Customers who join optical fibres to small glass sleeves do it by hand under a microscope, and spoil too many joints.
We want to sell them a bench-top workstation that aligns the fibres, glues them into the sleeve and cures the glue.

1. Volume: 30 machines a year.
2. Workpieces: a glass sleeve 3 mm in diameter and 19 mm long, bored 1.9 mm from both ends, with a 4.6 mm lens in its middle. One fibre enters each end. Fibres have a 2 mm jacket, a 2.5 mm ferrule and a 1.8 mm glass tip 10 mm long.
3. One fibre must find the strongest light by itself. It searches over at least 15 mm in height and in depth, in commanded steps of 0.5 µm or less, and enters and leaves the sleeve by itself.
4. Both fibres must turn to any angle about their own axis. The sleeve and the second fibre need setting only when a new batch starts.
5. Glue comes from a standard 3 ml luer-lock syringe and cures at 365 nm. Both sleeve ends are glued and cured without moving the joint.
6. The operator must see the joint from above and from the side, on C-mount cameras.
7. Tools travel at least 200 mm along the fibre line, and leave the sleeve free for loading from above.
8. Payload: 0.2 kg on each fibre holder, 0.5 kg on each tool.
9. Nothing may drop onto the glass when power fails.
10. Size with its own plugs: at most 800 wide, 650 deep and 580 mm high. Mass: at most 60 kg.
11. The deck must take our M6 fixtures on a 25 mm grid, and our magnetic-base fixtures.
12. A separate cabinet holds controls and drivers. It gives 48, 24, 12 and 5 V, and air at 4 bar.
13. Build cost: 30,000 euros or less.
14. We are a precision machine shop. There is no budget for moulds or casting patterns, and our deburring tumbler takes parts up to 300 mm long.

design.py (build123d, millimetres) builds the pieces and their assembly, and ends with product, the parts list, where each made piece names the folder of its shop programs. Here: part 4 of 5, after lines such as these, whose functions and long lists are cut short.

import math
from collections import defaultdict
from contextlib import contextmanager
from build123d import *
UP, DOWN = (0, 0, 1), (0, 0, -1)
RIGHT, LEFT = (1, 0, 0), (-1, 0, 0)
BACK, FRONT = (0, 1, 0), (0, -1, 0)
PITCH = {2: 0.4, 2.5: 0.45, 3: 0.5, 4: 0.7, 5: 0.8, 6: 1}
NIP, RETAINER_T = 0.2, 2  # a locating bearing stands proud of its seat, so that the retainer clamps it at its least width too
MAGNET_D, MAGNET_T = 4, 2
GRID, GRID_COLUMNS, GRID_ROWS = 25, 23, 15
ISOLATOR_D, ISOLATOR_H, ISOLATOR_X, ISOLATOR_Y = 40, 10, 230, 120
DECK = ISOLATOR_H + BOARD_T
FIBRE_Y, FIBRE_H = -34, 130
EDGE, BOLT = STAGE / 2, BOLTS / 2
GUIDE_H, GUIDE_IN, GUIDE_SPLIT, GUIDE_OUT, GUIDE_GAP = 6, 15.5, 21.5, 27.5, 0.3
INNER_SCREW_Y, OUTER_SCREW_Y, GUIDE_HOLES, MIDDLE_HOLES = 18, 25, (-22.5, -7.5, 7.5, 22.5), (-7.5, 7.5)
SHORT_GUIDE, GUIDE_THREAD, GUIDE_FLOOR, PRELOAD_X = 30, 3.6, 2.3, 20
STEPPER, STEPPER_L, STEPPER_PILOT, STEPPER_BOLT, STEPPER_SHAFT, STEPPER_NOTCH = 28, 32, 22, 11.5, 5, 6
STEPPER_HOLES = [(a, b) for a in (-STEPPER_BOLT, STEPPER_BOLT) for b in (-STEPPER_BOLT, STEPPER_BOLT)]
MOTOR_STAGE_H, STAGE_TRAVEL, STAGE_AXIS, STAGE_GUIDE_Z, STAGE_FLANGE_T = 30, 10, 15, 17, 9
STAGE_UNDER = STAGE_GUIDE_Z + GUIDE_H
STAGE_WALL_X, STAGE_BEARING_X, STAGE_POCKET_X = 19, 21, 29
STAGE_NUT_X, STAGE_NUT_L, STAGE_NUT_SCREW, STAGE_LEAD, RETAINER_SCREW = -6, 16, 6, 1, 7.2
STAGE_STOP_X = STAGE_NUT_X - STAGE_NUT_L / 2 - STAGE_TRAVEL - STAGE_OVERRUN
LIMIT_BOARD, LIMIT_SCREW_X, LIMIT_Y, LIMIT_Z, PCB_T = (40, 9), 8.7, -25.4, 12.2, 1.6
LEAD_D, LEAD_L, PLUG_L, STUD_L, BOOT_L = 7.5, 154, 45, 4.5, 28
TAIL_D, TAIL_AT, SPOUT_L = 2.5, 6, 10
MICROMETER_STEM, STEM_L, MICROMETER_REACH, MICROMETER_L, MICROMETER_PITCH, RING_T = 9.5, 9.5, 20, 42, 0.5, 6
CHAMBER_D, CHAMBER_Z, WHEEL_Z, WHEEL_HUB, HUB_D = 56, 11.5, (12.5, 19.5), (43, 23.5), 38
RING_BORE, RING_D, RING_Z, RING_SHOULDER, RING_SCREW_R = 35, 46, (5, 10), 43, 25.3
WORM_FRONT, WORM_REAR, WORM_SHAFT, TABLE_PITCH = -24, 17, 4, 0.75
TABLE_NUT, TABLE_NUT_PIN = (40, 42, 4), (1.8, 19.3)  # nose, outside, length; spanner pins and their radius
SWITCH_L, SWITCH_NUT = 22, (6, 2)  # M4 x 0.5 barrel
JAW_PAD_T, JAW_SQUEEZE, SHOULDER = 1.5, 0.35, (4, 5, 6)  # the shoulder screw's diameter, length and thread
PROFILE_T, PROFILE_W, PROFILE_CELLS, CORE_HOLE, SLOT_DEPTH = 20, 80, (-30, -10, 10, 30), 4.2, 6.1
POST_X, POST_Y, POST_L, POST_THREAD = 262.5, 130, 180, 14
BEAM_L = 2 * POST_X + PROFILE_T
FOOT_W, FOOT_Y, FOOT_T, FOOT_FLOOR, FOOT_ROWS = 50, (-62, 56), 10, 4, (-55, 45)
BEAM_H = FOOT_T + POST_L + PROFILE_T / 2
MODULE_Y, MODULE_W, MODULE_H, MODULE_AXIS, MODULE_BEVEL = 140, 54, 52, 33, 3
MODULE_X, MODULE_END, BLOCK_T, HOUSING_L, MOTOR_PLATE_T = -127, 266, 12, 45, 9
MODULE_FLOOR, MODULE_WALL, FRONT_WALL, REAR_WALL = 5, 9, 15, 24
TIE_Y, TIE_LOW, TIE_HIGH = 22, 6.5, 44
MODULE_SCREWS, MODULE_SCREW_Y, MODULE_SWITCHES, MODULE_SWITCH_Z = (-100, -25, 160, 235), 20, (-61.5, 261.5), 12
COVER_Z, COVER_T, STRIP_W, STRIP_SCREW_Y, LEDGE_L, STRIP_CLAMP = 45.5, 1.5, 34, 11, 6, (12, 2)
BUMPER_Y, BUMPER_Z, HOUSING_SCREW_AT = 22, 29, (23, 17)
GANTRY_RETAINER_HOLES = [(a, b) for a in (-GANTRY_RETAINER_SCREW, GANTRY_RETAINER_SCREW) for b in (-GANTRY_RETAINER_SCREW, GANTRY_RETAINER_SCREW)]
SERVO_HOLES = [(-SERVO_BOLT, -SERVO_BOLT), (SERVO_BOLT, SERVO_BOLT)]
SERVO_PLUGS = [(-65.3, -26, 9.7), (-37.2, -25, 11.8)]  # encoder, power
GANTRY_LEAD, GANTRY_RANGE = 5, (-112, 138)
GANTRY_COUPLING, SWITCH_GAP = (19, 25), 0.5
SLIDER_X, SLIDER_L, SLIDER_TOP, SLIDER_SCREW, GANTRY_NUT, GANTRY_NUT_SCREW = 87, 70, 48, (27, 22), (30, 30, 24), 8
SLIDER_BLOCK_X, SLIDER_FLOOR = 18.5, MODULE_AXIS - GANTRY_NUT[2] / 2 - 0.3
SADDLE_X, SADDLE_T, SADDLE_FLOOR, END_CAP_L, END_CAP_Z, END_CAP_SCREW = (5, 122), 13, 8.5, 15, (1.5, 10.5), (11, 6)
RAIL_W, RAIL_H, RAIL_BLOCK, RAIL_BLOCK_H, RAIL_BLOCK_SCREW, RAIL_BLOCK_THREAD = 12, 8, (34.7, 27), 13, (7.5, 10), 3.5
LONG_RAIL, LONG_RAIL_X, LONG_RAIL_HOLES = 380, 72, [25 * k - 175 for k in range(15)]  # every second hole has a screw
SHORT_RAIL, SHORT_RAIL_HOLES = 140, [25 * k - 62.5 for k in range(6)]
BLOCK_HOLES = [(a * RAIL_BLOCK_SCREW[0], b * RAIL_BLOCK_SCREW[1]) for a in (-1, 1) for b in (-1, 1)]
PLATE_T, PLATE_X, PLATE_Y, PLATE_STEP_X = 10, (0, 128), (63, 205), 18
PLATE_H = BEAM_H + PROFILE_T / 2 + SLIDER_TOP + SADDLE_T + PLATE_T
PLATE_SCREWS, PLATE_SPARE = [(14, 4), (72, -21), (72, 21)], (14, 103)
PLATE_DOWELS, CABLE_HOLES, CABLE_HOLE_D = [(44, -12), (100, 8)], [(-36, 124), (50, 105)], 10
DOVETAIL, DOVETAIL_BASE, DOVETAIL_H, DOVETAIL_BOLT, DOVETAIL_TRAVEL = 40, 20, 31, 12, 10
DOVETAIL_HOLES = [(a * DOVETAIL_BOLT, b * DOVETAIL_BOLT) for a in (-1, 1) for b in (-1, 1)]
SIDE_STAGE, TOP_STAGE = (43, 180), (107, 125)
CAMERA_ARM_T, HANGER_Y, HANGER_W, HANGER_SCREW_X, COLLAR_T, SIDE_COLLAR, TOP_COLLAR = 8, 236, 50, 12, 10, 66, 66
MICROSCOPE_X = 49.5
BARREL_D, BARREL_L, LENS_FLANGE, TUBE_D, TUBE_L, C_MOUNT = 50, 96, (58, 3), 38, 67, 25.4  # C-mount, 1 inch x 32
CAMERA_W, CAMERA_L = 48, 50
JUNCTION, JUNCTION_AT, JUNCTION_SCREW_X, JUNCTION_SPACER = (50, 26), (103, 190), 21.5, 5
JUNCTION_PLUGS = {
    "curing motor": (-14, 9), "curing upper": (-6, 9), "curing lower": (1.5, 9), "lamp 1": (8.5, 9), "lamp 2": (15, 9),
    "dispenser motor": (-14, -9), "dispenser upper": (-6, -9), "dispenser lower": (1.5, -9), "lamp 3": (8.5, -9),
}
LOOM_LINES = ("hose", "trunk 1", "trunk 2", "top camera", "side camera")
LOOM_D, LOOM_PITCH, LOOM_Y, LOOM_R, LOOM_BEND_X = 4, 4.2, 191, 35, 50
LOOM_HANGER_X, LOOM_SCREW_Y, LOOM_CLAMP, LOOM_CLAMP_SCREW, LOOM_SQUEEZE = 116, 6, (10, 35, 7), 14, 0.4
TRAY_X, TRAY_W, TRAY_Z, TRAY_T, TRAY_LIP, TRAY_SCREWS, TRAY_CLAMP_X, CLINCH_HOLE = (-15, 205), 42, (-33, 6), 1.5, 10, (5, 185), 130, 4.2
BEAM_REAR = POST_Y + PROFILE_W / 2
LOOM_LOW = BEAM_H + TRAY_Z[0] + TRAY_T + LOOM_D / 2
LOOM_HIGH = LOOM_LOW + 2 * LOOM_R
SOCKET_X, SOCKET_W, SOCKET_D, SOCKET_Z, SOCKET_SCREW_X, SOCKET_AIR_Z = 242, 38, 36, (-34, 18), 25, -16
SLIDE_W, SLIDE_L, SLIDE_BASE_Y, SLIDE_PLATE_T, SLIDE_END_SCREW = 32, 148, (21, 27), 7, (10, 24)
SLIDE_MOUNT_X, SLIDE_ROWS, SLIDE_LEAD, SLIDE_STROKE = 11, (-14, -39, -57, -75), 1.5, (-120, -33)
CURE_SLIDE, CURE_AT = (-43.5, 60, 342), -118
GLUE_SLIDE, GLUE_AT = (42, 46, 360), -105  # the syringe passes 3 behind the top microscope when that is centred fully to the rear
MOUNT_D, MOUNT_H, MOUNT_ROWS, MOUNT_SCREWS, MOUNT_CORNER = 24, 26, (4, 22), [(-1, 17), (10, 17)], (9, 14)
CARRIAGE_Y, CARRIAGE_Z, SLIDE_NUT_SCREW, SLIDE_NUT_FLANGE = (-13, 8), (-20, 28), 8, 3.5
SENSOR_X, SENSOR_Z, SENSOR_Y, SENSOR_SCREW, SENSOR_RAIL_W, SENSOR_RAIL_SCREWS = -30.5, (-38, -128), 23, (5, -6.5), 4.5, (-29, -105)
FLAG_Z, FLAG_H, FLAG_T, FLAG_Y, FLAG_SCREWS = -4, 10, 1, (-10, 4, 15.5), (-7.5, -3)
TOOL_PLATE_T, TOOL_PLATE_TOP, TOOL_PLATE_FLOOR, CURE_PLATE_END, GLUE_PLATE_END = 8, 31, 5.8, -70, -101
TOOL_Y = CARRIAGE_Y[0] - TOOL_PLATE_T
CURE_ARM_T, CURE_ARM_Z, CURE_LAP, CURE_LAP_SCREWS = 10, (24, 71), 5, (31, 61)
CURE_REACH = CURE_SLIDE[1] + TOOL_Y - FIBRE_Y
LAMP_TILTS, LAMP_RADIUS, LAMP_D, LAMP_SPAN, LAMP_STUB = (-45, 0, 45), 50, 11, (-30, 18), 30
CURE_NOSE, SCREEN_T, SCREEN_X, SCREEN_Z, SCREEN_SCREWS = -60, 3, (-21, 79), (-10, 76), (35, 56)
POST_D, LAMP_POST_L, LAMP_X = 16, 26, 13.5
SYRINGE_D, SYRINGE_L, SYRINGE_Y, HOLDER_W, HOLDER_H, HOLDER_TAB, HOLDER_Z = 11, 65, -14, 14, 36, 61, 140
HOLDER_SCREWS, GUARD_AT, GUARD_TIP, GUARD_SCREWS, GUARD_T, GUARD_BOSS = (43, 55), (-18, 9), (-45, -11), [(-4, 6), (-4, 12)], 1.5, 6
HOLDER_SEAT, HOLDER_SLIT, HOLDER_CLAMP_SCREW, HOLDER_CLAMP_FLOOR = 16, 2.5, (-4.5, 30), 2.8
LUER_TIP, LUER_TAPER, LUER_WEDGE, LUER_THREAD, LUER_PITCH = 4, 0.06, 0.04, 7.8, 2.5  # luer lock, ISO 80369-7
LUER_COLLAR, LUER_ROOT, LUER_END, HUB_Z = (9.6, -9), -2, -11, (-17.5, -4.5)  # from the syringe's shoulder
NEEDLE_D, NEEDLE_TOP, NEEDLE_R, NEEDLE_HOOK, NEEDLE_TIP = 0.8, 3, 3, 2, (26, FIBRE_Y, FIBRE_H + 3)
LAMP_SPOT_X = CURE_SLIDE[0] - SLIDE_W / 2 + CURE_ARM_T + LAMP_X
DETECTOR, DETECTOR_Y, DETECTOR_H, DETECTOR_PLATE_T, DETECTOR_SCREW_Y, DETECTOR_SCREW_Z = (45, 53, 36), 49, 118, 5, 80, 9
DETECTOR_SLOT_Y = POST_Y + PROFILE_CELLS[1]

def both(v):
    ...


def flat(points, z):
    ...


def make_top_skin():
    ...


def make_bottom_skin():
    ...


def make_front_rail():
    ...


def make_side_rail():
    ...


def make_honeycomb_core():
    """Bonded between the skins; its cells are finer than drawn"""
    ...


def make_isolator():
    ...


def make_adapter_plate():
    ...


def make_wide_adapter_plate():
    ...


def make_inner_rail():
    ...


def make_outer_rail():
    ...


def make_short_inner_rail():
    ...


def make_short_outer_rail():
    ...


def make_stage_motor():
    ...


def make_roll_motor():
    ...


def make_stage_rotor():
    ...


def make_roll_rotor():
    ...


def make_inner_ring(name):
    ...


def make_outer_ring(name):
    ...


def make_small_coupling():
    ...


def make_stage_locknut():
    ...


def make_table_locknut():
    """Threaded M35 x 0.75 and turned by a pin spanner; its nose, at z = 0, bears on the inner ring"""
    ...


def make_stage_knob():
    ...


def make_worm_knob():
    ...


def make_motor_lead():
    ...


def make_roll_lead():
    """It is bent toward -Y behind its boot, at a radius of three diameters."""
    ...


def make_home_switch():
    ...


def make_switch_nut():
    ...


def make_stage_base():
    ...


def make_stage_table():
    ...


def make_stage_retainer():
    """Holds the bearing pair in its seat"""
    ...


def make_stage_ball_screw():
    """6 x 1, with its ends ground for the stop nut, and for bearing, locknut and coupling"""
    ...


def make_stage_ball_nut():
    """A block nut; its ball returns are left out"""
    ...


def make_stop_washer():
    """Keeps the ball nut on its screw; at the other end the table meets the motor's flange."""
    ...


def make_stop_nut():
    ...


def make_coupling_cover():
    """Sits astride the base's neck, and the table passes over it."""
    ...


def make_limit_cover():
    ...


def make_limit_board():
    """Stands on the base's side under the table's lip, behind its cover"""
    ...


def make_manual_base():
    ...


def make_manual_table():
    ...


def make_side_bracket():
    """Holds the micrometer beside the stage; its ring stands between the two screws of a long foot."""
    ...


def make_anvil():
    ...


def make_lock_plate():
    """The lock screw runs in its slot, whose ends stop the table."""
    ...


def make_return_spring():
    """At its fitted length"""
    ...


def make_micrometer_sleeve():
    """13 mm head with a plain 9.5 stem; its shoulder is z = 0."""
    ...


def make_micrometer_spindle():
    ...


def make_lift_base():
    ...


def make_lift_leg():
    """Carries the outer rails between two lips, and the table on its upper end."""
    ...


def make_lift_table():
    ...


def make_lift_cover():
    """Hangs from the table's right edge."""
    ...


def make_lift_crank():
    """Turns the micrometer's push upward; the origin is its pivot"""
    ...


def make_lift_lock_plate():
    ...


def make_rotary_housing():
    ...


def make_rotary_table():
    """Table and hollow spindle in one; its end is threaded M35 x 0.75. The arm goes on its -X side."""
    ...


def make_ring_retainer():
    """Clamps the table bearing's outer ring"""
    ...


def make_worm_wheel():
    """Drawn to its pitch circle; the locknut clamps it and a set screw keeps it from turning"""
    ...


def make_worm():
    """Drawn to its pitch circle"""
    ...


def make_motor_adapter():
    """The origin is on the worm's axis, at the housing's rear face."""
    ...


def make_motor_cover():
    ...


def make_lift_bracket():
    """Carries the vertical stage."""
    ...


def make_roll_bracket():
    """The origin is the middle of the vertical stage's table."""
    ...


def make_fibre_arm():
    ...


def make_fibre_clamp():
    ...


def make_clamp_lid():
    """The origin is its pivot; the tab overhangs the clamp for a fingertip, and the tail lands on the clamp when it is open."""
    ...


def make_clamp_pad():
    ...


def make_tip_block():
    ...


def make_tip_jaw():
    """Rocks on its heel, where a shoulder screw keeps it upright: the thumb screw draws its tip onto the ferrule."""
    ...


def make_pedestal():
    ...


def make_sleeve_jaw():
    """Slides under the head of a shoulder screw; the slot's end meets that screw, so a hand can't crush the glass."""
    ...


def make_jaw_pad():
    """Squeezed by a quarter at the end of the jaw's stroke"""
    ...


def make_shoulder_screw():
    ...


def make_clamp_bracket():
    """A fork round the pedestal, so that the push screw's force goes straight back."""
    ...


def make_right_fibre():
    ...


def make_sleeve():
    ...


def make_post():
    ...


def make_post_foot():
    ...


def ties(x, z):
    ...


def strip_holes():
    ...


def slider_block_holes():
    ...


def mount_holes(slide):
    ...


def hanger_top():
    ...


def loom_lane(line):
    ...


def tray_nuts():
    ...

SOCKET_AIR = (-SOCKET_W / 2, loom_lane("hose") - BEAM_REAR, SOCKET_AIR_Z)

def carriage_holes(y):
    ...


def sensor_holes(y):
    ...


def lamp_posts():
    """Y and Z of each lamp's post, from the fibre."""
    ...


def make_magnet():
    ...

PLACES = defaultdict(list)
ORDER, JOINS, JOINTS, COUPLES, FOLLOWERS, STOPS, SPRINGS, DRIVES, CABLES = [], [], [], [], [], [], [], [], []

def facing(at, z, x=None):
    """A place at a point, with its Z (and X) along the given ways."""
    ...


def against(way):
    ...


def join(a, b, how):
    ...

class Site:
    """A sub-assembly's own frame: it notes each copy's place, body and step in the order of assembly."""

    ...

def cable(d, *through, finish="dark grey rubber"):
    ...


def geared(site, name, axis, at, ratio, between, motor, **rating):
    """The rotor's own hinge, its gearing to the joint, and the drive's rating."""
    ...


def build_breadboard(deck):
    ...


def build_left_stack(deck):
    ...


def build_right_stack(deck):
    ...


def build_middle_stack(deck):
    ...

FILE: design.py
def build_legs(deck):
    for x in both(POST_X):
        post = deck.at(Pos(x, POST_Y, 0))
        with post.aside("left leg" if x < 0 else "right leg", DOWN, 40):
            post.put("Post foot", DOWN)
            post.put("Post", DOWN, Pos(0, 0, FOOT_T))
            post.screws("Cap screw M5x16", [(0, y, FOOT_T - 4.5) for y in PROFILE_CELLS], UP)
        post.screws("Cap screw M6x10", [(a, y, FOOT_FLOOR) for a in both(GRID / 2) for y in FOOT_ROWS], DOWN)


def fit_detector(deck):
    side = deck.at(Pos(POST_X + PROFILE_T / 2, 0, DETECTOR_H))
    for z in both(DETECTOR_SCREW_Z):
        side.put("T nut", DOWN, facing((0, DETECTOR_SLOT_Y, z), RIGHT, UP), 100)
    with side.aside("detector", LEFT, 30):
        side.put("Detector plate", LEFT)
        side.put("Detector", LEFT, Pos(DETECTOR_PLATE_T, DETECTOR_Y, 0))
        side.screws("Cap screw M4x12", [(0, DETECTOR_SCREW_Y, z) for z in both(DETECTOR_SCREW_Z)], RIGHT)
    side.screws("Cap screw M5x10", [(DETECTOR_PLATE_T, DETECTOR_SLOT_Y, z) for z in both(DETECTOR_SCREW_Z)], LEFT)

def module_screws():
    return [(x, y) for x in MODULE_SCREWS for y in both(MODULE_SCREW_Y)]


def build_beam(deck):
    beam, rear = deck.at(Pos(0, POST_Y, BEAM_H)), deck.at(Pos(0, BEAM_REAR, BEAM_H))
    socket, ears = rear.at(Pos(SOCKET_X, 0, 0)), [SOCKET_X + x for x in both(SOCKET_SCREW_X)]
    with beam.aside("beam", DOWN, 40):
        beam.put("Beam", DOWN)
        for x, y in module_screws():
            beam.put("T nut", LEFT, Pos(x, MODULE_Y - POST_Y + y, PROFILE_T / 2), BEAM_L / 2 + 10 - x)
        for x in (*TRAY_SCREWS, *ears):
            rear.put("T nut", LEFT, facing((x, 0, 0), BACK, RIGHT), BEAM_L / 2 + 10 - x)
    beam.screws("Cap screw M5x25", [(x, y, PROFILE_T / 2 - SLOT_DEPTH) for x in both(POST_X) for y in PROFILE_CELLS], DOWN)
    socket.put("Supply socket", FRONT, travel=20)
    rear.screws("Cap screw M5x10", [(x, 5, 0) for x in ears], FRONT)
    socket.put("Air fitting", RIGHT, facing(SOCKET_AIR, LEFT), 10)
    floor = TRAY_Z[0] + TRAY_T
    with rear.aside("loom tray", FRONT, 45):
        tray = rear.put("Loom tray", FRONT)
        for spot in flat(tray_nuts(), TRAY_Z[0]):
            join(rear.put("Clinch nut", UP, facing(spot, DOWN), 8), tray, "press")
    rear.screws("Button screw M5x6", [(x, TRAY_T, 0) for x in TRAY_SCREWS], FRONT)
    rear.put("Loom clamp", DOWN, Pos(TRAY_CLAMP_X, LOOM_Y - BEAM_REAR, floor), 20)
    rear.screws("Cap screw M3x10", flat(tray_nuts(), floor + LOOM_CLAMP[2]), DOWN)


def build_module(base):
    """Each end block is tightened with the slider run up to it, so that the nut sets the screw in line with the rail."""
    carriage, rotor = base.on("gantry"), base.on("gantry rotor")
    block_x = MODULE_X - BLOCK_T
    housing_x = block_x - HOUSING_L
    servo_x = housing_x - MOTOR_PLATE_T
    base.put("Module base", DOWN)
    blocks = [carriage.copy("Rail block", Pos(SLIDER_X + x, 0, MODULE_FLOOR)) for x in both(SLIDER_BLOCK_X)]
    base.step([base.copy("Gantry rail", Pos(LONG_RAIL_X, 0, MODULE_FLOOR)), *blocks], DOWN)
    spots = [(LONG_RAIL_X + x, 0, MODULE_FLOOR + RAIL_H - 4.5) for x in LONG_RAIL_HOLES[::2]]
    base.screws_under("Cap screw M3x8", spots[:4], DOWN, blocks, (60, 0, 0))
    base.screws_under("Cap screw M3x8", spots[4:], DOWN, blocks, (-60, 0, 0))
    carriage.put("Slider", DOWN, Pos(SLIDER_X, 0, 0))
    carriage.screws("Countersunk screw M3x6", [(SLIDER_X + x, y, SLIDER_FLOOR) for x, y in slider_block_holes()], DOWN)
    with base.aside("gantry screw", DOWN, 40):  # the floating bearing is pressed on while the bare screw's other end stands on the anvil
        screw, nut = rotor.unit("Gantry ball screw", "Gantry ball nut", "gantry", DOWN, Pos(0, 0, MODULE_AXIS), 40, Pos(SLIDER_X, 0, MODULE_AXIS))
        _, floating = base.bearing("Bearing 686", rotor.body, LEFT, facing((MODULE_END, 0, MODULE_AXIS), RIGHT), 15)
        join(floating, screw, "press")
    carriage.screws("Cap screw M4x12", [(SLIDER_X + x, -GANTRY_NUT[1] / 2 - 5, MODULE_AXIS) for x in both(GANTRY_NUT_SCREW)], BACK)
    near = base.put("Bearing block", RIGHT, Pos(block_x, 0, 0), 50)
    base.bearing("Gantry bearing", rotor.body, RIGHT, facing((block_x, 0, MODULE_AXIS), RIGHT), 45)
    base.put("Gantry retainer", RIGHT, facing((block_x, 0, MODULE_AXIS), LEFT, UP), 35)
    base.screws("Button screw M2.5x6", [(block_x - RETAINER_T, y, MODULE_AXIS + z) for y, z in GANTRY_RETAINER_HOLES], RIGHT)
    rotor.put("Gantry locknut", RIGHT, facing((block_x, 0, MODULE_AXIS), LEFT), 35)
    base.put("Coupling housing", RIGHT, Pos(housing_x, 0, 0), 50)
    clutch = rotor.put("Gantry coupling", RIGHT, facing((block_x - 14, 0, MODULE_AXIS), LEFT), 40)
    join(clutch, screw, "clamp")
    base.put("Servo plate", RIGHT, Pos(servo_x, 0, 0), 20)
    base.screws("Cap screw M4x70", ties(housing_x - 4.8, TIE_LOW), RIGHT)
    base.screws("Cap screw M4x60", ties(housing_x - 4.8, TIE_HIGH), RIGHT)
    motor = base.unit("Servo", "Servo rotor", rotor.body, RIGHT, Pos(servo_x, 0, MODULE_AXIS), 35)
    join(clutch, motor[1], "clamp")
    base.screws("Cap screw M3x12", [(servo_x - 5.5, y, MODULE_AXIS + z) for y, z in SERVO_HOLES], RIGHT)
    base.screws("Button screw M4x6", [(housing_x + HOUSING_SCREW_AT[0], -MODULE_W / 2, HOUSING_SCREW_AT[1])], BACK)
    far = base.put("End block", LEFT, Pos(MODULE_END, 0, 0), 20)
    base.screws("Cap screw M4x12", ties(MODULE_END + 6.8, TIE_LOW), LEFT)
    for y in both(BUMPER_Y):
        join(base.put("Bumper", LEFT, facing((MODULE_X, y, BUMPER_Z), LEFT), 10), near, "glue")
    join(base.put("Bumper", RIGHT, facing((MODULE_END, -BUMPER_Y, BUMPER_Z), RIGHT), 10), far, "glue")
    for x in MODULE_SWITCHES:
        base.put("Proximity switch", FRONT, facing((x, RAIL_BLOCK[1] / 2 + SWITCH_GAP, MODULE_SWITCH_Z), BACK), 20)
        base.put("Switch nut", FRONT, facing((x, MODULE_W / 2, MODULE_SWITCH_Z), BACK), 15)
    base.put("Cover strip", DOWN, Pos(0, 0, COVER_Z), 20)
    base.put("Strip clamp", DOWN, Pos(MODULE_END + BLOCK_T / 2, 0, COVER_Z + COVER_T), 20)
    base.screws("Button screw M3x6", flat(strip_holes()[:2], COVER_Z + COVER_T), DOWN)
    base.screws("Button screw M3x8", flat(strip_holes()[2:], COVER_Z + COVER_T + STRIP_CLAMP[1]), DOWN)
    deck = carriage.at(Pos(0, 0, SLIDER_TOP))
    saddle = deck.put("Saddle", DOWN, travel=20)
    deck.screws("Cap screw M4x20", [(SLIDER_X + x, y, SADDLE_FLOOR) for x in both(SLIDER_SCREW[0]) for y in both(SLIDER_SCREW[1])], DOWN)
    deck.put("Saddle cap", DOWN, Pos(SADDLE_X[0], 0, 0), 30)
    deck.screws("Cap screw M3x16", [(SADDLE_X[0] - 10, y, END_CAP_SCREW[1]) for y in both(END_CAP_SCREW[0])], RIGHT)
    for x, y in PLATE_DOWELS:
        join(deck.put("Dowel 4x16", DOWN, Pos(x, y, SADDLE_T - 9), 20), saddle, "press")
    base.joint("gantry", "slide", "gantry", (SLIDER_X, 0, MODULE_FLOOR + RAIL_H), RIGHT, range=list(GANTRY_RANGE), after={"curing": 70, "dispenser": 70})
    geared(base, "gantry", RIGHT, (MODULE_X, 0, MODULE_AXIS), -360 / GANTRY_LEAD, [screw, nut], motor, rated=140, peak=140, speed=100)  # as the drive limits it


def build_tool_slide(head, name, origin, at):
    """Returns the site on the front of its tool plate, whose screws are still to come."""
    base = head.at(Pos(*origin))
    carriage, rotor = base.at(Pos(0, 0, at), name), base.on(f"{name} rotor")
    front, rear = SLIDE_BASE_Y
    plate_z = PLATE_H - origin[2]
    with base.aside(f"{name} slide", BACK, 30):
        base.put("Slide mount", DOWN, Pos(0, rear, plate_z), 30)
        base.put("Slide base", BACK, travel=30)
        base.screws("Cap screw M3x10", [(x, rear - 2.8, plate_z + z) for x in both(SLIDE_MOUNT_X) for z in MOUNT_ROWS], BACK)
        _, runner = base.unit("Slide rail", "Rail block", name, BACK, facing((0, front, -SLIDE_L / 2), FRONT, UP), 30, facing((0, front, at), FRONT, UP))
        spots = [(0, front - RAIL_H + 4.5, z - SLIDE_L / 2) for z in SHORT_RAIL_HOLES]
        base.screws_under("Cap screw M3x8", spots[:3], BACK, [runner], (0, 0, 60))
        base.screws("Cap screw M3x8", spots[3:], BACK)
        carriage.put("Slide carriage", BACK, travel=30)
        with base.aside(f"{name} motor", DOWN, 170):
            base.put("Slide motor plate", DOWN)
            motor = base.unit("Slide motor", "Slide screw", rotor.body, DOWN, Pos(0, 0, SLIDE_PLATE_T), 170, Pos())
            base.screws("Cap screw M2.5x8", flat(STEPPER_HOLES, SLIDE_PLATE_T - 4.2), UP)
        base.screws("Cap screw M3x10", [(x, SLIDE_END_SCREW[1], 3.8) for x in both(SLIDE_END_SCREW[0])], DOWN)
        screw, nut = motor[1], carriage.put("Slide nut", UP, Pos(0, 0, CARRIAGE_Z[0]), 50)
        carriage.screws("Cap screw M3x8", [(x, 0, CARRIAGE_Z[0] - SLIDE_NUT_FLANGE) for x in both(SLIDE_NUT_SCREW)], UP)
        _, inner = base.bearing("Bearing 684", rotor.body, UP, Pos(0, 0, -SLIDE_L - 4), 10)
        base.put("Slide end plate", UP, Pos(0, 0, -SLIDE_L), 15)
        base.screws("Cap screw M3x10", [(x, SLIDE_END_SCREW[1], -SLIDE_L - 3.8) for x in both(SLIDE_END_SCREW[0])], UP)
        base.put("Sensor rail", RIGHT, travel=8)
        base.screws("Cap screw M2x8", [(-SLIDE_W / 2 - 2.5, SLIDE_END_SCREW[1], z) for z in SENSOR_RAIL_SCREWS], RIGHT)
        for z in SENSOR_Z:
            base.put("Photo sensor", BACK, Pos(SENSOR_X, SENSOR_Y, z), 20)
        base.screws("Cap screw M2.5x10", sensor_holes(SENSOR_Y - 6), BACK)
        carriage.put("Limit flag", BACK, Pos(0, 0, FLAG_Z), 35)
        carriage.screws("Cap screw M2x5", [(-SLIDE_W / 2 - FLAG_T, y, FLAG_Z) for y in FLAG_SCREWS], RIGHT)
    head.screws("Cap screw M4x25", flat(mount_holes(origin), PLATE_H + 17), DOWN)
    join(inner, screw, "press")
    base.joint(name, "slide", name, (0, front - RAIL_H, at), UP, range=[end - at for end in SLIDE_STROKE])
    geared(base, name, UP, (0, 0, SLIDE_PLATE_T), -360 / SLIDE_LEAD, [screw, nut], motor, rated=45, peak=75, speed=20)
    return carriage.at(Pos(0, TOOL_Y, 0))


def build_curing_tool(plate):
    arm = plate.at(Pos(-SLIDE_W / 2, -CURE_REACH, FIBRE_H - CURE_SLIDE[2] - CURE_AT))
    with plate.aside("curing tool", BACK, 40):
        arm.put("Curing arm", RIGHT)
        for tilt, (y, z) in zip(LAMP_TILTS, lamp_posts()):
            post = arm.at(Pos(CURE_ARM_T, y, z) * Rot(-tilt, 0, 0))
            post.put("Lamp post", LEFT, facing((0, 0, 0), RIGHT, UP), 20)
            post.screws("Cap screw M5x16", [(-CURE_ARM_T, 0, 0)], RIGHT)
            post.put("Curing lamp", DOWN, Pos(LAMP_X, 0, 0), 45)
            post.screws("Set screw M4x6", [(LAMP_X + LAMP_D / 2 + 6, 0, 0)], LEFT)
        arm.put("Curing screen", BACK, travel=20)
        arm.screws("Button screw M3x8", [(CURE_ARM_T / 2, CURE_NOSE - SCREEN_T, z) for z in SCREEN_SCREWS], BACK)
        plate.put("Curing plate", FRONT, travel=20)
        arm.screws("Cap screw M3x10", [(CURE_LAP - 3, CURE_REACH + TOOL_PLATE_T / 2, z) for z in CURE_LAP_SCREWS], RIGHT)
    plate.screws("Cap screw M3x30", carriage_holes(TOOL_PLATE_T - TOOL_PLATE_FLOOR), BACK)


def build_dispenser(plate):
    holder = plate.at(Pos(0, 0, HOLDER_Z - GLUE_SLIDE[2] - GLUE_AT))
    guard_x = -HOLDER_W / 2 - GUARD_BOSS - GUARD_T
    with plate.aside("dispenser tool", BACK, 8):
        plate.put("Dispenser plate", BACK)
        collar = holder.put("Syringe holder", BACK, travel=20)
        holder.screws("Cap screw M3x10", [(0, -4, z) for z in HOLDER_SCREWS], BACK)
        barrel = holder.put("Syringe", DOWN, Pos(0, SYRINGE_Y, HOLDER_SEAT), 50)
        with holder.aside("needle", UP, 20):
            hub = holder.put("Needle hub", UP, Pos(0, SYRINGE_Y, HOLDER_SEAT))
            join(holder.put("Needle", UP, Pos(0, SYRINGE_Y, NEEDLE_TOP), 10), hub, "glue")
        holder.screws("Cap screw M3x10", [(HOLDER_SLIT / 2 + HOLDER_CLAMP_FLOOR, *HOLDER_CLAMP_SCREW)], LEFT)
        join(collar, barrel, "clamp")
        join(hub, barrel, "press")
        holder.step([holder.copy("Guard spacer", facing((-HOLDER_W / 2, y, z), LEFT)) for y, z in GUARD_SCREWS], RIGHT, 10)
        holder.put("Needle guard", RIGHT, facing((guard_x, 0, 0), RIGHT, BACK), 10)
        holder.screws("Cap screw M2x12", [(guard_x, y, z) for y, z in GUARD_SCREWS], RIGHT)
    plate.screws("Cap screw M3x30", carriage_holes(TOOL_PLATE_T - TOOL_PLATE_FLOOR), BACK)


def fit_microscope(site):
    site.put("Microscope", DOWN, travel=BARREL_L + 10)
    site.put("Camera", DOWN, Pos(0, 0, LENS_FLANGE[1] + TUBE_L), 15)


def build_head(head):
    plate = head.at(Pos(0, 0, PLATE_H))
    with head.aside("head", DOWN, 60):
        carrier = plate.put("Carriage plate", DOWN)
        for x, y in CABLE_HOLES:
            join(plate.put("Grommet", DOWN, Pos(x, y, 0), 15), carrier, "press")
        for name, (x, y) in (("side focus", SIDE_STAGE), ("top centring", TOP_STAGE)):
            pair = plate.unit("Dovetail base", "Dovetail slide", name, DOWN, Pos(x, y, 0), 20)
            plate.screws("Cap screw M4x12", [(x, y + side, -5.5) for side in both(DOVETAIL_BOLT)], UP)
            plate.joint(name, "slide", name, (x, y, DOVETAIL_BASE), BACK, range=list(both(DOVETAIL_TRAVEL)), holds_by=pair)
            STOPS.extend({"joint": name, "at": end, "between": pair[::-1]} for end in both(DOVETAIL_TRAVEL))
        plate.put("Loom hanger", UP, Pos(LOOM_HANGER_X, LOOM_Y, -PLATE_T), 20)
        plate.screws("Cap screw M3x12", [(LOOM_HANGER_X, LOOM_Y + y, 6 - PLATE_T) for y in both(LOOM_SCREW_Y)], DOWN)
        clamp = head.at(facing((LOOM_HANGER_X, LOOM_Y, LOOM_HIGH + LOOM_D / 2), DOWN, RIGHT))
        clamp.put("Loom clamp", DOWN, travel=15)
        clamp.screws("Cap screw M3x12", [(0, y, LOOM_CLAMP[2]) for y in both(LOOM_CLAMP_SCREW)], DOWN)
        spots = [(JUNCTION_AT[0] + x, JUNCTION_AT[1]) for x in both(JUNCTION_SCREW_X)]
        plate.step([plate.copy("Board spacer", Pos(*spot, 0)) for spot in spots], DOWN, 10)
        plate.put("Junction board", DOWN, Pos(*JUNCTION_AT, JUNCTION_SPACER), 35)
        plate.screws("Cap screw M3x12", flat(spots, JUNCTION_SPACER + PCB_T), DOWN)
    plate.screws("Cap screw M5x12", [(x, MODULE_Y + y, 4 - PLATE_T) for x, y in PLATE_SCREWS], DOWN)
    build_dispenser(build_tool_slide(head, "dispenser", GLUE_SLIDE, GLUE_AT))
    build_curing_tool(build_tool_slide(head, "curing", CURE_SLIDE, CURE_AT))

    arm = plate.at(Pos(*SIDE_STAGE, DOVETAIL_H), "side focus")
    arm.put("Camera arm", DOWN, travel=20)
    arm.screws("Cap screw M4x10", flat(DOVETAIL_HOLES, 3.5), DOWN)
    hanger = head.at(Pos(SIDE_STAGE[0], HANGER_Y, FIBRE_H), "side focus")
    hanger.put("Camera hanger", FRONT, travel=20)
    hanger.screws("Cap screw M4x20", [(x, COLLAR_T, hanger_top()) for x in both(HANGER_SCREW_X)], FRONT)
    fit_microscope(hanger.at(facing((0, COLLAR_T, 0), BACK, RIGHT)))
    hanger.screws("Set screw M4x6", [(-BARREL_D / 2 - 6, COLLAR_T / 2, 0)], RIGHT)

    riser = plate.at(Pos(*TOP_STAGE, DOVETAIL_H), "top centring")
    riser.put("Arm spacer", DOWN, travel=20)
    collar = head.at(Pos(MICROSCOPE_X, FIBRE_Y, PLATE_H + DOVETAIL_H + CAMERA_ARM_T), "top centring")
    collar.put("Microscope arm", DOWN, travel=90)
    riser.screws("Cap screw M4x20", flat(DOVETAIL_HOLES, CAMERA_ARM_T + 5.5), DOWN)
    fit_microscope(collar.at(Pos(0, 0, COLLAR_T)))
    collar.screws("Set screw M4x10", [(0, -BARREL_D / 2 - 10, COLLAR_T / 2)], BACK)


def build_machine():
    deck = Site(Pos(0, 0, DECK), "frame")
    build_breadboard(deck)
    build_legs(deck)
    build_middle_stack(deck)
    build_right_stack(deck)
    build_left_stack(deck)
    fit_detector(deck)
    build_beam(deck)
    module = deck.at(Pos(0, MODULE_Y, BEAM_H + PROFILE_T / 2))
    with module.aside("module", DOWN, 40):
        build_module(module)
    for side in both(1):  # its screws come in from the side, over the walls and under the cover strip
        screws = [module.copy("Cap screw M5x10", Pos(x, side * MODULE_SCREW_Y, MODULE_FLOOR)) for x in MODULE_SCREWS]
        ORDER.append({"put": screws, "path": [[0, 0, REAR_WALL + 7], [0, side * MODULE_W, 0]]})
    build_head(deck.on("gantry"))
    route_cables(deck)


def route_cables(deck):
    """The head's cables meet at the junction board; its loom and the frame's cables end in the socket on the beam"""
    head, cure, glue, side, top = (deck.on(body) for body in ("gantry", "curing", "dispenser", "side focus", "top centring"))
    plug = lambda name: head.via((JUNCTION_AT[0] + JUNCTION_PLUGS[name][0], JUNCTION_AT[1] + JUNCTION_PLUGS[name][1], PLATE_H + JUNCTION_SPACER + PCB_T + 4.5), DOWN)
    over = lambda name, way: head.via((JUNCTION_AT[0] + JUNCTION_PLUGS[name][0] - 7 * way[0], JUNCTION_AT[1] + JUNCTION_PLUGS[name][1] - 7 * way[1], PLATE_H + 20), way)
    behind = lambda k: [head.via((-30 + 2.3 * (k % 3), 150, PLATE_H + 2 + k // 3 * 2.5), (0.4, 0.9, 0)), head.via((10, 203, PLATE_H + 2 + 2.3 * k), RIGHT), head.via((65, 203, PLATE_H + 5 + 2.3 * k), RIGHT)]
    between = lambda k: [head.via((76 + 2.5 * k, 130, PLATE_H + 2), BACK), head.via((82 + 2.5 * k, 160, PLATE_H + 14), BACK)]
    through = lambda k, x, y: [head.via((CABLE_HOLES[k][0] + x, CABLE_HOLES[k][1] + y, z), UP) for z in (PLATE_H - PLATE_T - 1, PLATE_H + 1)]
    for k, (name, origin, run, way) in enumerate((("curing", CURE_SLIDE, behind, RIGHT), ("dispenser", GLUE_SLIDE, between, BACK))):
        slide, low, rear = head.at(Pos(*origin)), PLATE_H + MOUNT_H + 4 - origin[2], SLIDE_BASE_Y[1]
        cable(2.2, slide.via((6, STEPPER / 2, 14), BACK), slide.via((6, rear + 7, -8), DOWN), slide.via((8, rear + MOUNT_D - 4, low), BACK), *run(0), over(f"{name} motor", way), plug(f"{name} motor"))
        upper, lower = ([slide.via((SENSOR_X, SENSOR_Y - 3, z + 18), UP), slide.via((SENSOR_X + 5, rear + 2, z + 25), (0.5, 0.87, 0))] for z in SENSOR_Z)
        cable(1.5, *upper, slide.via((-6, rear + 14, low + 2), (0.5, 0.87, 0)), slide.via((2, rear + MOUNT_D, low - 1), BACK), *run(1), over(f"{name} upper", way), plug(f"{name} upper"))
        rise = through(1, -2.5, 0) if k else [slide.via((-19, rear + 5, low - 10), UP), slide.via((-8, rear + 14, low + 5), (0.5, 0.87, 0)), slide.via((-2, rear + MOUNT_D, low - 1), BACK)]
        cable(1.5, *lower, *rise, *run(2), over(f"{name} lower", way), plug(f"{name} lower"))

    x = LAMP_SPOT_X
    for k, tilt in enumerate(LAMP_TILTS):
        way = (0, math.sin(math.radians(tilt)), math.cos(math.radians(tilt)))
        reach, lane = LAMP_RADIUS + LAMP_SPAN[1] + LAMP_STUB, -22 - 1.8 * k
        arc = [[cure.via((x + 6, -98, 204), against(way)), cure.via((x + 2, -70, 183), BACK), cure.via((x - 9, -34, 192), BACK), cure.via((x + 6, 8, 196), BACK)],
               [cure.via((x + 4, -25, 228), DOWN), cure.via((x + 2, -12, 193), BACK)], [cure.via((x + 9, 35, 199), DOWN)]][k]
        loop = [cure.via((lane, 43, 178), (0, 0.7, -0.7)), head.via((lane, 66, 155), BACK), head.via((lane, 82, 200), UP), head.via((lane - 2, 98, 252), (-0.3, 0.8, 0.5))]
        run = [cure.via((x, FIBRE_Y + reach * way[1], FIBRE_H + reach * way[2]), way), *arc, *loop, *through(0, 2 - 2 * k, 0), *behind(3 + k), over(f"lamp {k + 1}", RIGHT), plug(f"lamp {k + 1}")]
        for shift in both(0.5):  # anode and cathode
            cable(0.9, *[[body, [at[0] + shift, *at[1:]], heading] for body, at, heading in run], finish="white rubber")

    wall = SOCKET_X - SOCKET_W / 2

    def loom(line, *start, end=None, finish="black rubber"):
        """From start down past the plate's edge, through the hanger's clamp, round the loop, and through the tray's clamp to the socket."""
        y, grip = loom_lane(line), LOOM_CLAMP[0] / 2
        cable(LOOM_D, *start, head.via((PLATE_X[1] + 14, y, LOOM_HIGH + 21), DOWN), *(head.via((x, y, LOOM_HIGH), LEFT) for x in (LOOM_HANGER_X + grip, LOOM_HANGER_X - grip)),
              head.via((LOOM_BEND_X, y, LOOM_HIGH), LEFT), deck.via((LOOM_BEND_X - LOOM_R, y, LOOM_LOW + LOOM_R), DOWN), *(deck.via((x, y, LOOM_LOW), RIGHT) for x in (LOOM_BEND_X, TRAY_CLAMP_X + grip)),
              end or deck.via((wall, y, LOOM_LOW), RIGHT), finish=finish)

    x, y = GLUE_SLIDE[0], GLUE_SLIDE[1] + TOOL_Y + SYRINGE_Y
    cap = HOLDER_Z + HOLDER_SEAT + SYRINGE_L + 5
    loom("hose", glue.via((x, y, cap), UP), glue.via((x + 13, y + 2, cap + 14), RIGHT), glue.via((x + 26, y + 10, cap), DOWN), head.via((x + 30, 55, 203), BACK), head.via((x + 20, 90, 234), (-0.3, 0.5, 0.8)), *through(1, 1.5, 0),
         head.via((74, 130, PLATE_H + 14), BACK), head.via((100, 162, PLATE_H + 18), RIGHT), end=deck.via((wall - 13, loom_lane("hose"), BEAM_H + SOCKET_AIR_Z), RIGHT), finish="white rubber")
    for line, x in zip(LOOM_LINES[1:3], (4, -4)):
        loom(line, head.via((JUNCTION_AT[0] + x, JUNCTION_AT[1], PLATE_H + JUNCTION_SPACER + PCB_T + 8), UP), head.via((PLATE_X[1] - 5, loom_lane(line), PLATE_H + 31), RIGHT))
    camera_z = PLATE_H + DOVETAIL_H + CAMERA_ARM_T + COLLAR_T
    loom("top camera", top.via((MICROSCOPE_X + 12, FIBRE_Y + CAMERA_W / 2, camera_z + 90), BACK), top.via((70, 20, camera_z + 45), DOWN), top.via((90, 70, camera_z + 4), BACK), top.via((112, 140, camera_z + 4), BACK),
         head.via((134, 182, camera_z - 12), (0.4, 0.6, -0.7)))
    back = HANGER_Y + COLLAR_T + LENS_FLANGE[1] + TUBE_L + CAMERA_L
    loom("side camera", side.via((SIDE_STAGE[0] + 10, back - 15, FIBRE_H + CAMERA_W / 2), UP), side.via((60, 315, 185), (0.1, -0.9, 0.4)), side.via((76, 268, 230), (0.3, -0.4, 0.87)), head.via((124, 222, PLATE_H + 14), (0.7, -0.7, 0)))

    # The frame's cables lie on the beam's rear edge, in front of the loom's loop
    module, lane, lid = deck.at(Pos(0, MODULE_Y, BEAM_H + PROFILE_T / 2)), BEAM_REAR + 3, BEAM_H + 8.5
    along_beam = lambda k, start: [*(deck.via((x, lane, lid + 4.2 * k), RIGHT) for x in (start, wall - 55)), deck.via((wall, BEAM_REAR + 14 + 7 * k, BEAM_H + 12), RIGHT)]
    servo, slant = module.at(Pos(MODULE_X - BLOCK_T - HOUSING_L - MOTOR_PLATE_T, 0, MODULE_AXIS)), (0.707, 0, 0.707)
    for k, (x, y, z) in enumerate(SERVO_PLUGS):
        cable(4, servo.via((x, y, z), slant), servo.via((x + 14, y + 20, 24), BACK), servo.via((x + 26, 33, 0), DOWN), *along_beam(k, -170), finish="grey rubber")
    left, right = (module.at(Pos(x, RAIL_BLOCK[1] / 2 + SWITCH_GAP + SWITCH_L, MODULE_SWITCH_Z)) for x in MODULE_SWITCHES)
    cable(TAIL_D, left.via((0, 0, 0), BACK), left.via((8, 8, -2), RIGHT), left.via((17, 1, -4), (0.7, -0.7, 0)), *along_beam(2, MODULE_SWITCHES[0] + 28))
    cable(TAIL_D, right.via((0, 0, 0), BACK), right.via((8, 12, -4), (0.3, 0.7, -0.6)), deck.via((wall + SOCKET_W, BEAM_REAR + 26, BEAM_H + 6), LEFT))
    x = POST_X + PROFILE_T / 2 + DETECTOR_PLATE_T + DETECTOR[0] / 2
    cable(4, deck.via((x, DETECTOR_Y + DETECTOR[1], DETECTOR_H), BACK), deck.via((x - 10, BEAM_REAR - 10, DETECTOR_H + 25), (0, 0.8, 0.6)), deck.via((wall + SOCKET_W, BEAM_REAR + 18, LOOM_LOW + 5), LEFT))


# ---------------------------------------------------------------- parts list

AL, EXTRUDED, SHEET, STEEL, STAINLESS = "aluminium 6061-T6", "aluminium 6063-T6", "aluminium 5052-H32", "mild steel S235", "stainless steel 304"
BRIGHT, SILVER, GREY, DARK, BLACK = "#dddbe0 aluminium", "#b9b7bc aluminium", "#8f8f91 aluminium", "#4d4d4f aluminium", "#232324 aluminium"

# Material and finish of each piece that is made
MADE = {
    "Top skin": ("stainless steel 430", "#f0f0f0 stainless steel"),
    "Bottom skin": ("stainless steel 430", "#c9c6cc stainless steel"),
    "Front rail": (STEEL, "#c9c6cc paint"),
    "Side rail": (STEEL, "#e4e2e6 paint"),
    **{name: (EXTRUDED, SILVER) for name in ("Post", "Beam", "Module base")},
    **{name: (AL, BRIGHT) for name in (
        "Adapter plate", "Post foot", "Servo plate", "Coupling housing", "Bearing block", "End block", "Slider", "Saddle", "Carriage plate", "Camera arm", "Camera hanger", "Arm spacer", "Microscope arm",
        "Slide mount", "Curing plate", "Curing arm", "Lamp post", "Dispenser plate", "Syringe holder", "Fibre arm", "Pedestal", "Sleeve jaw", "Tip block", "Tip jaw")},
    **{name: (AL, SILVER) for name in ("Wide adapter plate", "Manual base", "Manual table", "End bracket", "Side bracket", "Anvil", "Stage knob")},
    **{name: (AL, GREY) for name in ("Stage base", "Stage table", "Rotary housing", "Rotary table", "Motor adapter", "Worm knob", "Slide carriage")},
    **{name: (AL, DARK) for name in ("Ribbed bracket", "Lift bracket", "Roll bracket", "Clamp bracket", "Slide base", "Slide motor plate", "Slide end plate")},
    **{name: (AL, BLACK) for name in ("Lift base", "Lift table", "Sensor rail", "Detector plate")},
    **{name: (STAINLESS, "stainless steel") for name in ("Stage retainer", "Ring retainer", "Lock plate", "Cover strip", "Strip clamp", "Needle", "Needle guard")},
    "Lift lock plate": (STAINLESS, "blackened steel"),
    "Limit flag": (STAINLESS, "blackened steel"),
    "Lift crank": ("alloy steel 42CrMo4", "blackened steel"),
    "Fibre clamp": ("stainless steel 303", "stainless steel"),
    "Clamp lid": ("stainless steel 420", "stainless steel"),
    "Clamp pad": ("foam", "#6b5a14 rubber"),
    "Return spring": ("spring steel", "steel"),
    "Saddle cap": ("acetal (POM)", "#c4c4c6 plastic"),
    "Loom hanger": ("acetal (POM)", "black plastic"),
    "Motor cover": ("PA12", "#a2a2a4 plastic"),
    "Limit board": ("FR4", "black"),
    "Junction board": ("FR4", "green"),
    "Jaw pad": ("rubber EPDM", "black rubber"),
    "Curing screen": ("acrylic (PMMA)", "#d9861b glass"),
    "Table locknut": ("stainless steel 303", "stainless steel"),
    "Lift leg": (AL, BLACK),
    "Lift cover": (SHEET, BLACK),
    "Limit cover": (SHEET, GREY),
    "Coupling cover": ("PA12", "#8f8f91 plastic"),
    "Gantry retainer": (STAINLESS, "stainless steel"),
    "Loom clamp": ("acetal (POM)", "black plastic"),
    "Loom tray": (STAINLESS, "stainless steel"),
}


def thread(d, start, end, male=False, pitch=None):
    return {"male": male, "d": d, "pitch": pitch or PITCH[d], "from": list(start), "to": list(end)}


def tapped(d, spots, way, depth):
    return [thread(d, spot, Vector(spot) + Vector(way) * depth) for spot in spots]


def bought(name, finish="steel", grams=None, threads=None, material="steel", **more):
    return {"bought": name, "finish": finish, "material": material, **({"grams": grams} if grams else {}), **({"threads": threads} if threads else {}), **more}


def bearing(piece, name):
    return {f"{piece} {ring} ring": {"bought": name} if name.startswith("BEARING") else bought(name) for ring in ("inner", "outer")}


ROLLERS, SHORT_ROLLERS, RAIL = "crossed-roller guide 6 x 12 x 60", "crossed-roller guide 6 x 12 x 30", "MGN12C linear guide"
STAGE_STEPPER = "five-phase stepper motor 28 mm, 0.75 A, 0.05 N m, stage version: through-bolt case, double shaft cut to 8 and 6"
ROLL_STEPPER = "five-phase stepper motor 28 mm, 0.75 A, 0.05 N m, stage version: through-bolt case, shaft cut to 8"
SLIDE_STEPPER = "stepper motor 28 mm, 24 V, 0.67 A, 0.06 N m, with lead screw Tr8 x 1.5 and bronze nut"
SERVO_NAME = "brushless servo motor 38 mm, 48 V, 100 W, 0.32 N m, with 17-bit encoder"
WORM_SET, MICROMETER, DOVETAIL_STAGE = "worm reducer set 180:1, module 0.3", "micrometer head 13 mm, pitch 0.5", "dovetail stage 40 x 40 with rack and lock"
MICROMETERS = {"Micrometer": "#c8c8ca steel", "Black micrometer": "blackened steel"}
STAGE_SCREW, GANTRY_SCREW = "ground ball screw 6 x 1", "ball screw 12 x 5"

BOUGHT = {
    "Honeycomb core": bought("steel honeycomb core 575 x 375 x 39 with sealing cups", grams=2400),
    "Isolator": {"bought": f"FOOT {ISOLATOR_D}x{ISOLATOR_H}"},
    "Bumper": {"bought": "FOOT 8x4"},
    "Magnet": {"bought": f"MAGNET {MAGNET_D}x{MAGNET_T}"},
    "Stop washer": {"bought": "ISO7089 M4", "finish": "stainless steel"},
    "Stop nut": {"bought": "ISO4032 M4", "finish": "stainless steel"},
    "Clinch nut": {"bought": "CLINCH M3", "finish": "stainless steel"},
    "T nut": bought("T-nut M5 for slot 6", threads=[thread(5, (0, 0, -0.8), (0, 0, -5.4))]),
    "Inner rail": bought(ROLLERS, "#d8d8da steel"),
    "Outer rail": bought(ROLLERS, "#d8d8da steel", threads=tapped(3, [(x, OUTER_SCREW_Y, GUIDE_H) for x in GUIDE_HOLES], DOWN, GUIDE_THREAD)),
    "Short inner rail": bought(SHORT_ROLLERS),
    "Short outer rail": bought(SHORT_ROLLERS, threads=tapped(3, [(x, OUTER_SCREW_Y, GUIDE_H) for x in MIDDLE_HOLES], DOWN, GUIDE_THREAD)),
    "Gantry rail": bought(RAIL, "#e6e6e6 steel"),
    "Slide rail": bought(RAIL, "#58585a steel"),
    "Rail block": bought(RAIL, grams=34, threads=tapped(3, flat(BLOCK_HOLES, RAIL_BLOCK_H), DOWN, RAIL_BLOCK_THREAD)),
    "Stage motor": bought(STAGE_STEPPER, "#858587 paint", 90),
    "Stage rotor": bought(STAGE_STEPPER, grams=25),
    "Roll motor": bought(ROLL_STEPPER, "#858587 paint", 88),
    "Roll rotor": bought(ROLL_STEPPER, grams=22),
    "Slide motor": bought(SLIDE_STEPPER, "#727072 paint", 88, tapped(2.5, flat(STEPPER_HOLES, 0), UP, 5)),
    "Servo": bought(SERVO_NAME, "#d9d6db paint", 430),
    "Servo rotor": bought(SERVO_NAME, grams=110),
    "Stage ball screw": bought(STAGE_SCREW, threads=[thread(4, (STAGE_POCKET_X, 0, 0), (STAGE_POCKET_X + 3.5, 0, 0), True, 0.5), thread(4, (STAGE_STOP_X, 0, 0), (-EDGE - 0.5, 0, 0), True)]),
    "Stage ball nut": bought(STAGE_SCREW, threads=tapped(3, [(0, y, STAGE_UNDER - STAGE_AXIS) for y in both(STAGE_NUT_SCREW)], DOWN, 6)),
    "Gantry ball screw": bought(GANTRY_SCREW, "#5c5c5e steel", threads=[thread(8, (MODULE_X - BLOCK_T, 0, 0), (MODULE_X - BLOCK_T - 7, 0, 0), True, 1)]),
    "Gantry ball nut": bought(GANTRY_SCREW, threads=tapped(4, [(x, -GANTRY_NUT[1] / 2, 0) for x in both(GANTRY_NUT_SCREW)], BACK, 8.5)),
    "Slide screw": bought(SLIDE_STEPPER, "#8a8a8c steel", 85),
    "Slide nut": bought(SLIDE_STEPPER, "bronze", material="phosphor bronze"),
    "Worm": bought(WORM_SET),
    "Worm wheel": bought(WORM_SET, "bronze", threads=tapped(2.5, [(0, -WHEEL_HUB[0] / 2, WHEEL_HUB[1] - 2)], BACK, 4), material="phosphor bronze"),
    "Stage locknut": bought("bearing locknut M4 x 0.5", threads=[thread(4, (0, 0, 0), (0, 0, 3), pitch=0.5)]),
    "Gantry locknut": bought("bearing locknut M8 x 1", threads=[thread(8, (0, 0, 0), (0, 0, 6), pitch=1)]),
    "Small coupling": bought("flexible clamp coupling 12 x 12, bores 3 and 5", "aluminium", material=AL),
    "Gantry coupling": bought("flexible clamp coupling 19 x 25, bores 6 and 8", "aluminium", material=AL),
    **bearing("Bearing 684", "BEARING 684"),
    **bearing("Bearing 625", "BEARING 625"),
    **bearing("Bearing 686", "BEARING 686"),
    **bearing("Stage bearing", "preloaded ball bearing pair 4 x 9 x 8"),
    **bearing("Gantry bearing", "angular-contact bearing pair 8 x 19 x 12"),
    **bearing("Table bearing", "crossed-roller bearing 35 x 46 x 5"),
    **{f"{kind} sleeve": bought(MICROMETER, finish, 12, [thread(5, (0, 0, -22), (0, 0, STEM_L), pitch=MICROMETER_PITCH)]) for kind, finish in MICROMETERS.items()},
    **{f"{kind} spindle": bought(MICROMETER, finish, 20, [thread(5, (0, 0, -29), (0, 0, MICROMETER_REACH), True, MICROMETER_PITCH)]) for kind, finish in MICROMETERS.items()},
    **{piece: bought(f"motor and sensor cable, {kind}: 12-pin plug, moulded junction with M6 stud and two tails", "#8b8b8d plastic", 30, [thread(6, (0, 0, 0), (0, 0, -STUD_L), True)], "PVC")
       for piece, kind in (("Motor lead", "long"), ("Roll lead", "short"))},

    **{piece: bought(name, grams=3, threads=[thread(4, (0, 0, 0), (0, 0, SWITCH_L - 3), True, 0.5)])
       for piece, name in (("Proximity switch", "inductive proximity switch M4 x 0.5, 0.8 mm, 24 V"), ("Home switch", "Hall proximity switch M4 x 0.5, 5 V"))},
    "Switch nut": bought("thin nut M4 x 0.5", threads=[thread(4, (0, 0, 0), (0, 0, SWITCH_NUT[1]), pitch=0.5)]),
    "Photo sensor": bought("slotted photo sensor, 5 mm gap, 5 to 24 V", "#353537 plastic", 3, material="PBT-GF30"),
    "Dovetail base": bought(DOVETAIL_STAGE, BRIGHT, 110, tapped(4, [(0, y, 0) for y in both(DOVETAIL_BOLT)], UP, 8), AL),
    "Dovetail slide": bought(DOVETAIL_STAGE, BRIGHT, 65, tapped(4, flat(DOVETAIL_HOLES, DOVETAIL_H), DOWN, 8), AL),
    "Microscope": bought("microscope lens with focusing ring, working distance 100 to 190, C-mount", "#ece8ee aluminium", 480, [thread(C_MOUNT, (0, 0, LENS_FLANGE[1] + TUBE_L), (0, 0, LENS_FLANGE[1] + TUBE_L + 4), True, 25.4 / 32)], AL),
    "Camera": bought("industrial camera, C-mount, 12 V 3 W", "#dddbe0 paint", 170, [thread(C_MOUNT, (0, 0, 0), (0, 0, 5), pitch=25.4 / 32)], AL),
    "Detector": bought("optical power detector head, 12 V 1 W", "#2c282e paint", 190, tapped(4, [(0, DETECTOR_SCREW_Y - DETECTOR_Y, z) for z in both(DETECTOR_SCREW_Z)], RIGHT, 8), AL),
    "Curing lamp": bought("UV LED curing head 365 nm, 0.5 A 2 W", BRIGHT, 15, material=AL),
    "Syringe": bought("UV-blocking dispensing syringe 3 ml with luer lock and air cap", "#efe9f0 plastic", 7, [thread(LUER_THREAD, (0, 0, LUER_COLLAR[1]), (0, 0, LUER_ROOT), pitch=LUER_PITCH)], "PP"),
    "Supply socket": bought("modular power and signal socket, 48 poles, 48 V 10 A", "#9a9a9c paint", 140, tapped(5, [SOCKET_AIR], RIGHT, 6), AL),
    "Air fitting": bought("push-in air fitting M5 for 4 mm hose", "nickel", threads=[thread(5, (0, 0, 0), (0, 0, -4), True)], material="brass C360"),
    "Needle hub": bought("luer-lock needle hub for 21 gauge tube", "stainless steel", threads=[thread(LUER_THREAD, (0, 0, LUER_COLLAR[1]), (0, 0, HUB_Z[1]), True, LUER_PITCH)], material=STAINLESS),
    "Shoulder screw": bought("shoulder screw 4 x 5, thread M3", "stainless steel", threads=[thread(3, (0, 0, 0), (0, 0, -SHOULDER[2]), True)], material=STAINLESS),
    "Grommet": bought("rubber sleeve grommet 10 x 8 x 10", "black rubber", material="rubber EPDM"),
    "Board spacer": bought("nylon spacer 3.2 x 6 x 5", "white plastic", material="PA6"),
    "Guard spacer": bought("stainless spacer 2.2 x 4 x 6", "stainless steel", material=STAINLESS),
    "Left fibre": bought("fibre pigtail 2 mm with 2.5 ferrule and 1.8 glass tip", "#b5391b plastic", 2, material="PVC", prop=True),
    "Right fibre": bought("fibre pigtail 2 mm with short 2.5 ferrule and 1.8 glass tip", "#b5391b plastic", 2, material="PVC", prop=True),
    "Sleeve": bought("glass sleeve 3 x 19 with lens", "#b5391b glass", 0.3, material="glass", prop=True),
}
STANDARDS = {"Cap": "ISO4762", "Button": "ISO7380", "Countersunk": "ISO10642", "Set": "ISO4026"}


def folder(piece):
    return piece.lower().replace(" ", "_")


def entry(piece):
    """A piece's line in the parts list."""
    kind, size = piece.split()[0], piece.split()[-1]
    if piece in MADE:
        return {"folder": folder(piece), "material": MADE[piece][0], "finish": MADE[piece][1], **EXTRAS.get(piece, {})}
    if piece in BOUGHT:
        return BOUGHT[piece]
    if kind == "Thumb":
        return bought(f"knurled thumb screw {size}", "stainless steel", threads=[thread(3, (0, 0, 0), (0, 0, -int(size[3:])), True)], material=STAINLESS)
    return {"bought": f"ISO2338 {size}"} if kind == "Dowel" else {"bought": f"{STANDARDS[kind]} {size}", "finish": "stainless steel"}


EXTRAS = {
    "Front rail": {"inside": "white paint"},
    "Rotary table": {"threads": [thread(RING_BORE, (0, 0, 0.5), (0, 0, RING_Z[0]), True, TABLE_PITCH)]},
    "Table locknut": {"threads": [thread(RING_BORE, (0, 0, 0), (0, 0, TABLE_NUT[2]), pitch=TABLE_PITCH)]},
}


def copies(piece, shape):
    return [place * shape for place in PLACES[piece]]


if __name__ == "__main__":
    build_machine()
    assembly = Compound(children=[
        *copies("Bottom skin", make_bottom_skin()),  # Bottom skin
        *copies("Front rail", make_front_rail()),  # Front rail
        *copies("Side rail", make_side_rail()),  # Side rail
        *copies("Honeycomb core", make_honeycomb_core()),  # Honeycomb core
        *copies("Top skin", make_top_skin()),  # Top skin
        *copies("Isolator", make_isolator()),  # Isolator
        *copies("Adapter plate", make_adapter_plate()),  # Adapter plate
        *copies("Wide adapter plate", make_wide_adapter_plate()),  # Wide adapter plate
        *copies("Post foot", make_post_foot()),  # Post foot
        *copies("Post", make_post()),  # Post
        *copies("Lift base", make_lift_base()),  # Lift base
        *copies("Lift crank", make_lift_crank()),  # Lift crank
        *copies("Black micrometer sleeve", make_micrometer_sleeve()),  # Black micrometer sleeve
        *copies("Black micrometer spindle", make_micrometer_spindle()),  # Black micrometer spindle
        *copies("Short inner rail", make_short_inner_rail()),  # Short inner rail
        *copies("Short outer rail", make_short_outer_rail()),  # Short outer rail
        *copies("Lift leg", make_lift_leg()),  # Lift leg
        *copies("Lift table", make_lift_table()),  # Lift table
        *copies("Lift cover", make_lift_cover()),  # Lift cover
        *copies("Lift lock plate", make_lift_lock_plate()),  # Lift lock plate
        *copies("Manual base", make_manual_base()),  # Manual base
        *copies("Inner rail", make_inner_rail()),  # Inner rail
        *copies("Outer rail", make_outer_rail()),  # Outer rail
        *copies("Return spring", make_return_spring()),  # Return spring
        *copies("Manual table", make_manual_table()),  # Manual table
        *copies("Anvil", make_anvil()),  # Anvil
        *copies("Side bracket", make_side_bracket()),  # Side bracket
        *copies("Micrometer sleeve", make_micrometer_sleeve()),  # Micrometer sleeve
        *copies("Micrometer spindle", make_micrometer_spindle()),  # Micrometer spindle
        *copies("Lock plate", make_lock_plate()),  # Lock plate
        *copies("Pedestal", make_pedestal()),  # Pedestal
        *copies("Clamp bracket", make_clamp_bracket()),  # Clamp bracket
        *copies("Sleeve", make_sleeve()),  # Sleeve
        *copies("Sleeve jaw", make_sleeve_jaw()),  # Sleeve jaw
        *copies("Jaw pad", make_jaw_pad()),  # Jaw pad
        *copies("Shoulder screw", make_shoulder_screw()),  # Shoulder screw
        *copies("Stage base", make_stage_base()),  # Stage base
        *copies("Stage bearing outer ring", make_outer_ring("Stage bearing")),  # Stage bearing outer ring
        *copies("Stage bearing inner ring", make_inner_ring("Stage bearing")),  # Stage bearing inner ring
        *copies("Stage retainer", make_stage_retainer()),  # Stage retainer
        *copies("Stage ball screw", make_stage_ball_screw()),  # Stage ball screw
        *copies("Stage ball nut", make_stage_ball_nut()),  # Stage ball nut
        *copies("Stage locknut", make_stage_locknut()),  # Stage locknut
        *copies("Stop washer", make_stop_washer()),  # Stop washer
        *copies("Stop nut", make_stop_nut()),  # Stop nut
        *copies("Stage motor", make_stage_motor()),  # Stage motor
        *copies("Stage rotor", make_stage_rotor()),  # Stage rotor
        *copies("Small coupling", make_small_coupling()),  # Small coupling
        *copies("Stage knob", make_stage_knob()),  # Stage knob
        *copies("Motor lead", make_motor_lead()),  # Motor lead
        *copies("Coupling cover", make_coupling_cover()),  # Coupling cover
        *copies("Stage table", make_stage_table()),  # Stage table
        *copies("Magnet", make_magnet()),  # Magnet
        *copies("Limit board", make_limit_board()),  # Limit board
        *copies("Limit cover", make_limit_cover()),  # Limit cover
        *copies("Lift bracket", make_lift_bracket()),  # Lift bracket
        *copies("Roll bracket", make_roll_bracket()),  # Roll bracket
        *copies("Rotary housing", make_rotary_housing()),  # Rotary housing
        *copies("Table bearing outer ring", make_outer_ring("Table bearing")),  # Table bearing outer ring
        *copies("Table bearing inner ring", make_inner_ring("Table bearing")),  # Table bearing inner ring
        *copies("Ring retainer", make_ring_retainer()),  # Ring retainer
        *copies("Rotary table", make_rotary_table()),  # Rotary table
        *copies("Worm wheel", make_worm_wheel()),  # Worm wheel
        *copies("Table locknut", make_table_locknut()),  # Table locknut
        *copies("Bearing 684 outer ring", make_outer_ring("Bearing 684")),  # Bearing 684 outer ring
        *copies("Bearing 684 inner ring", make_inner_ring("Bearing 684")),  # Bearing 684 inner ring
        *copies("Worm", make_worm()),  # Worm
        *copies("Bearing 625 outer ring", make_outer_ring("Bearing 625")),  # Bearing 625 outer ring
        *copies("Bearing 625 inner ring", make_inner_ring("Bearing 625")),  # Bearing 625 inner ring
        *copies("Motor adapter", make_motor_adapter()),  # Motor adapter
        *copies("Roll motor", make_roll_motor()),  # Roll motor
        *copies("Roll rotor", make_roll_rotor()),  # Roll rotor
        *copies("Motor cover", make_motor_cover()),  # Motor cover
        *copies("Home switch", make_home_switch()),  # Home switch
        *copies("Switch nut", make_switch_nut()),  # Switch nut
        *copies("Roll lead", make_roll_lead()),  # Roll lead
        *copies("Worm knob", make_worm_knob()),  # Worm knob
        *copies("Fibre arm", make_fibre_arm()),  # Fibre arm
        *copies("Tip block", make_tip_block()),  # Tip block
        *copies("Fibre clamp", make_fibre_clamp()),  # Fibre clamp
        *copies("Right fibre", make_right_fibre()),  # Right fibre
        *copies("Tip jaw", make_tip_jaw()),  # Tip jaw
        *copies("Clamp lid", make_clamp_lid()),  # Clamp lid
        *copies("Clamp pad", make_clamp_pad()),  # Clamp pad
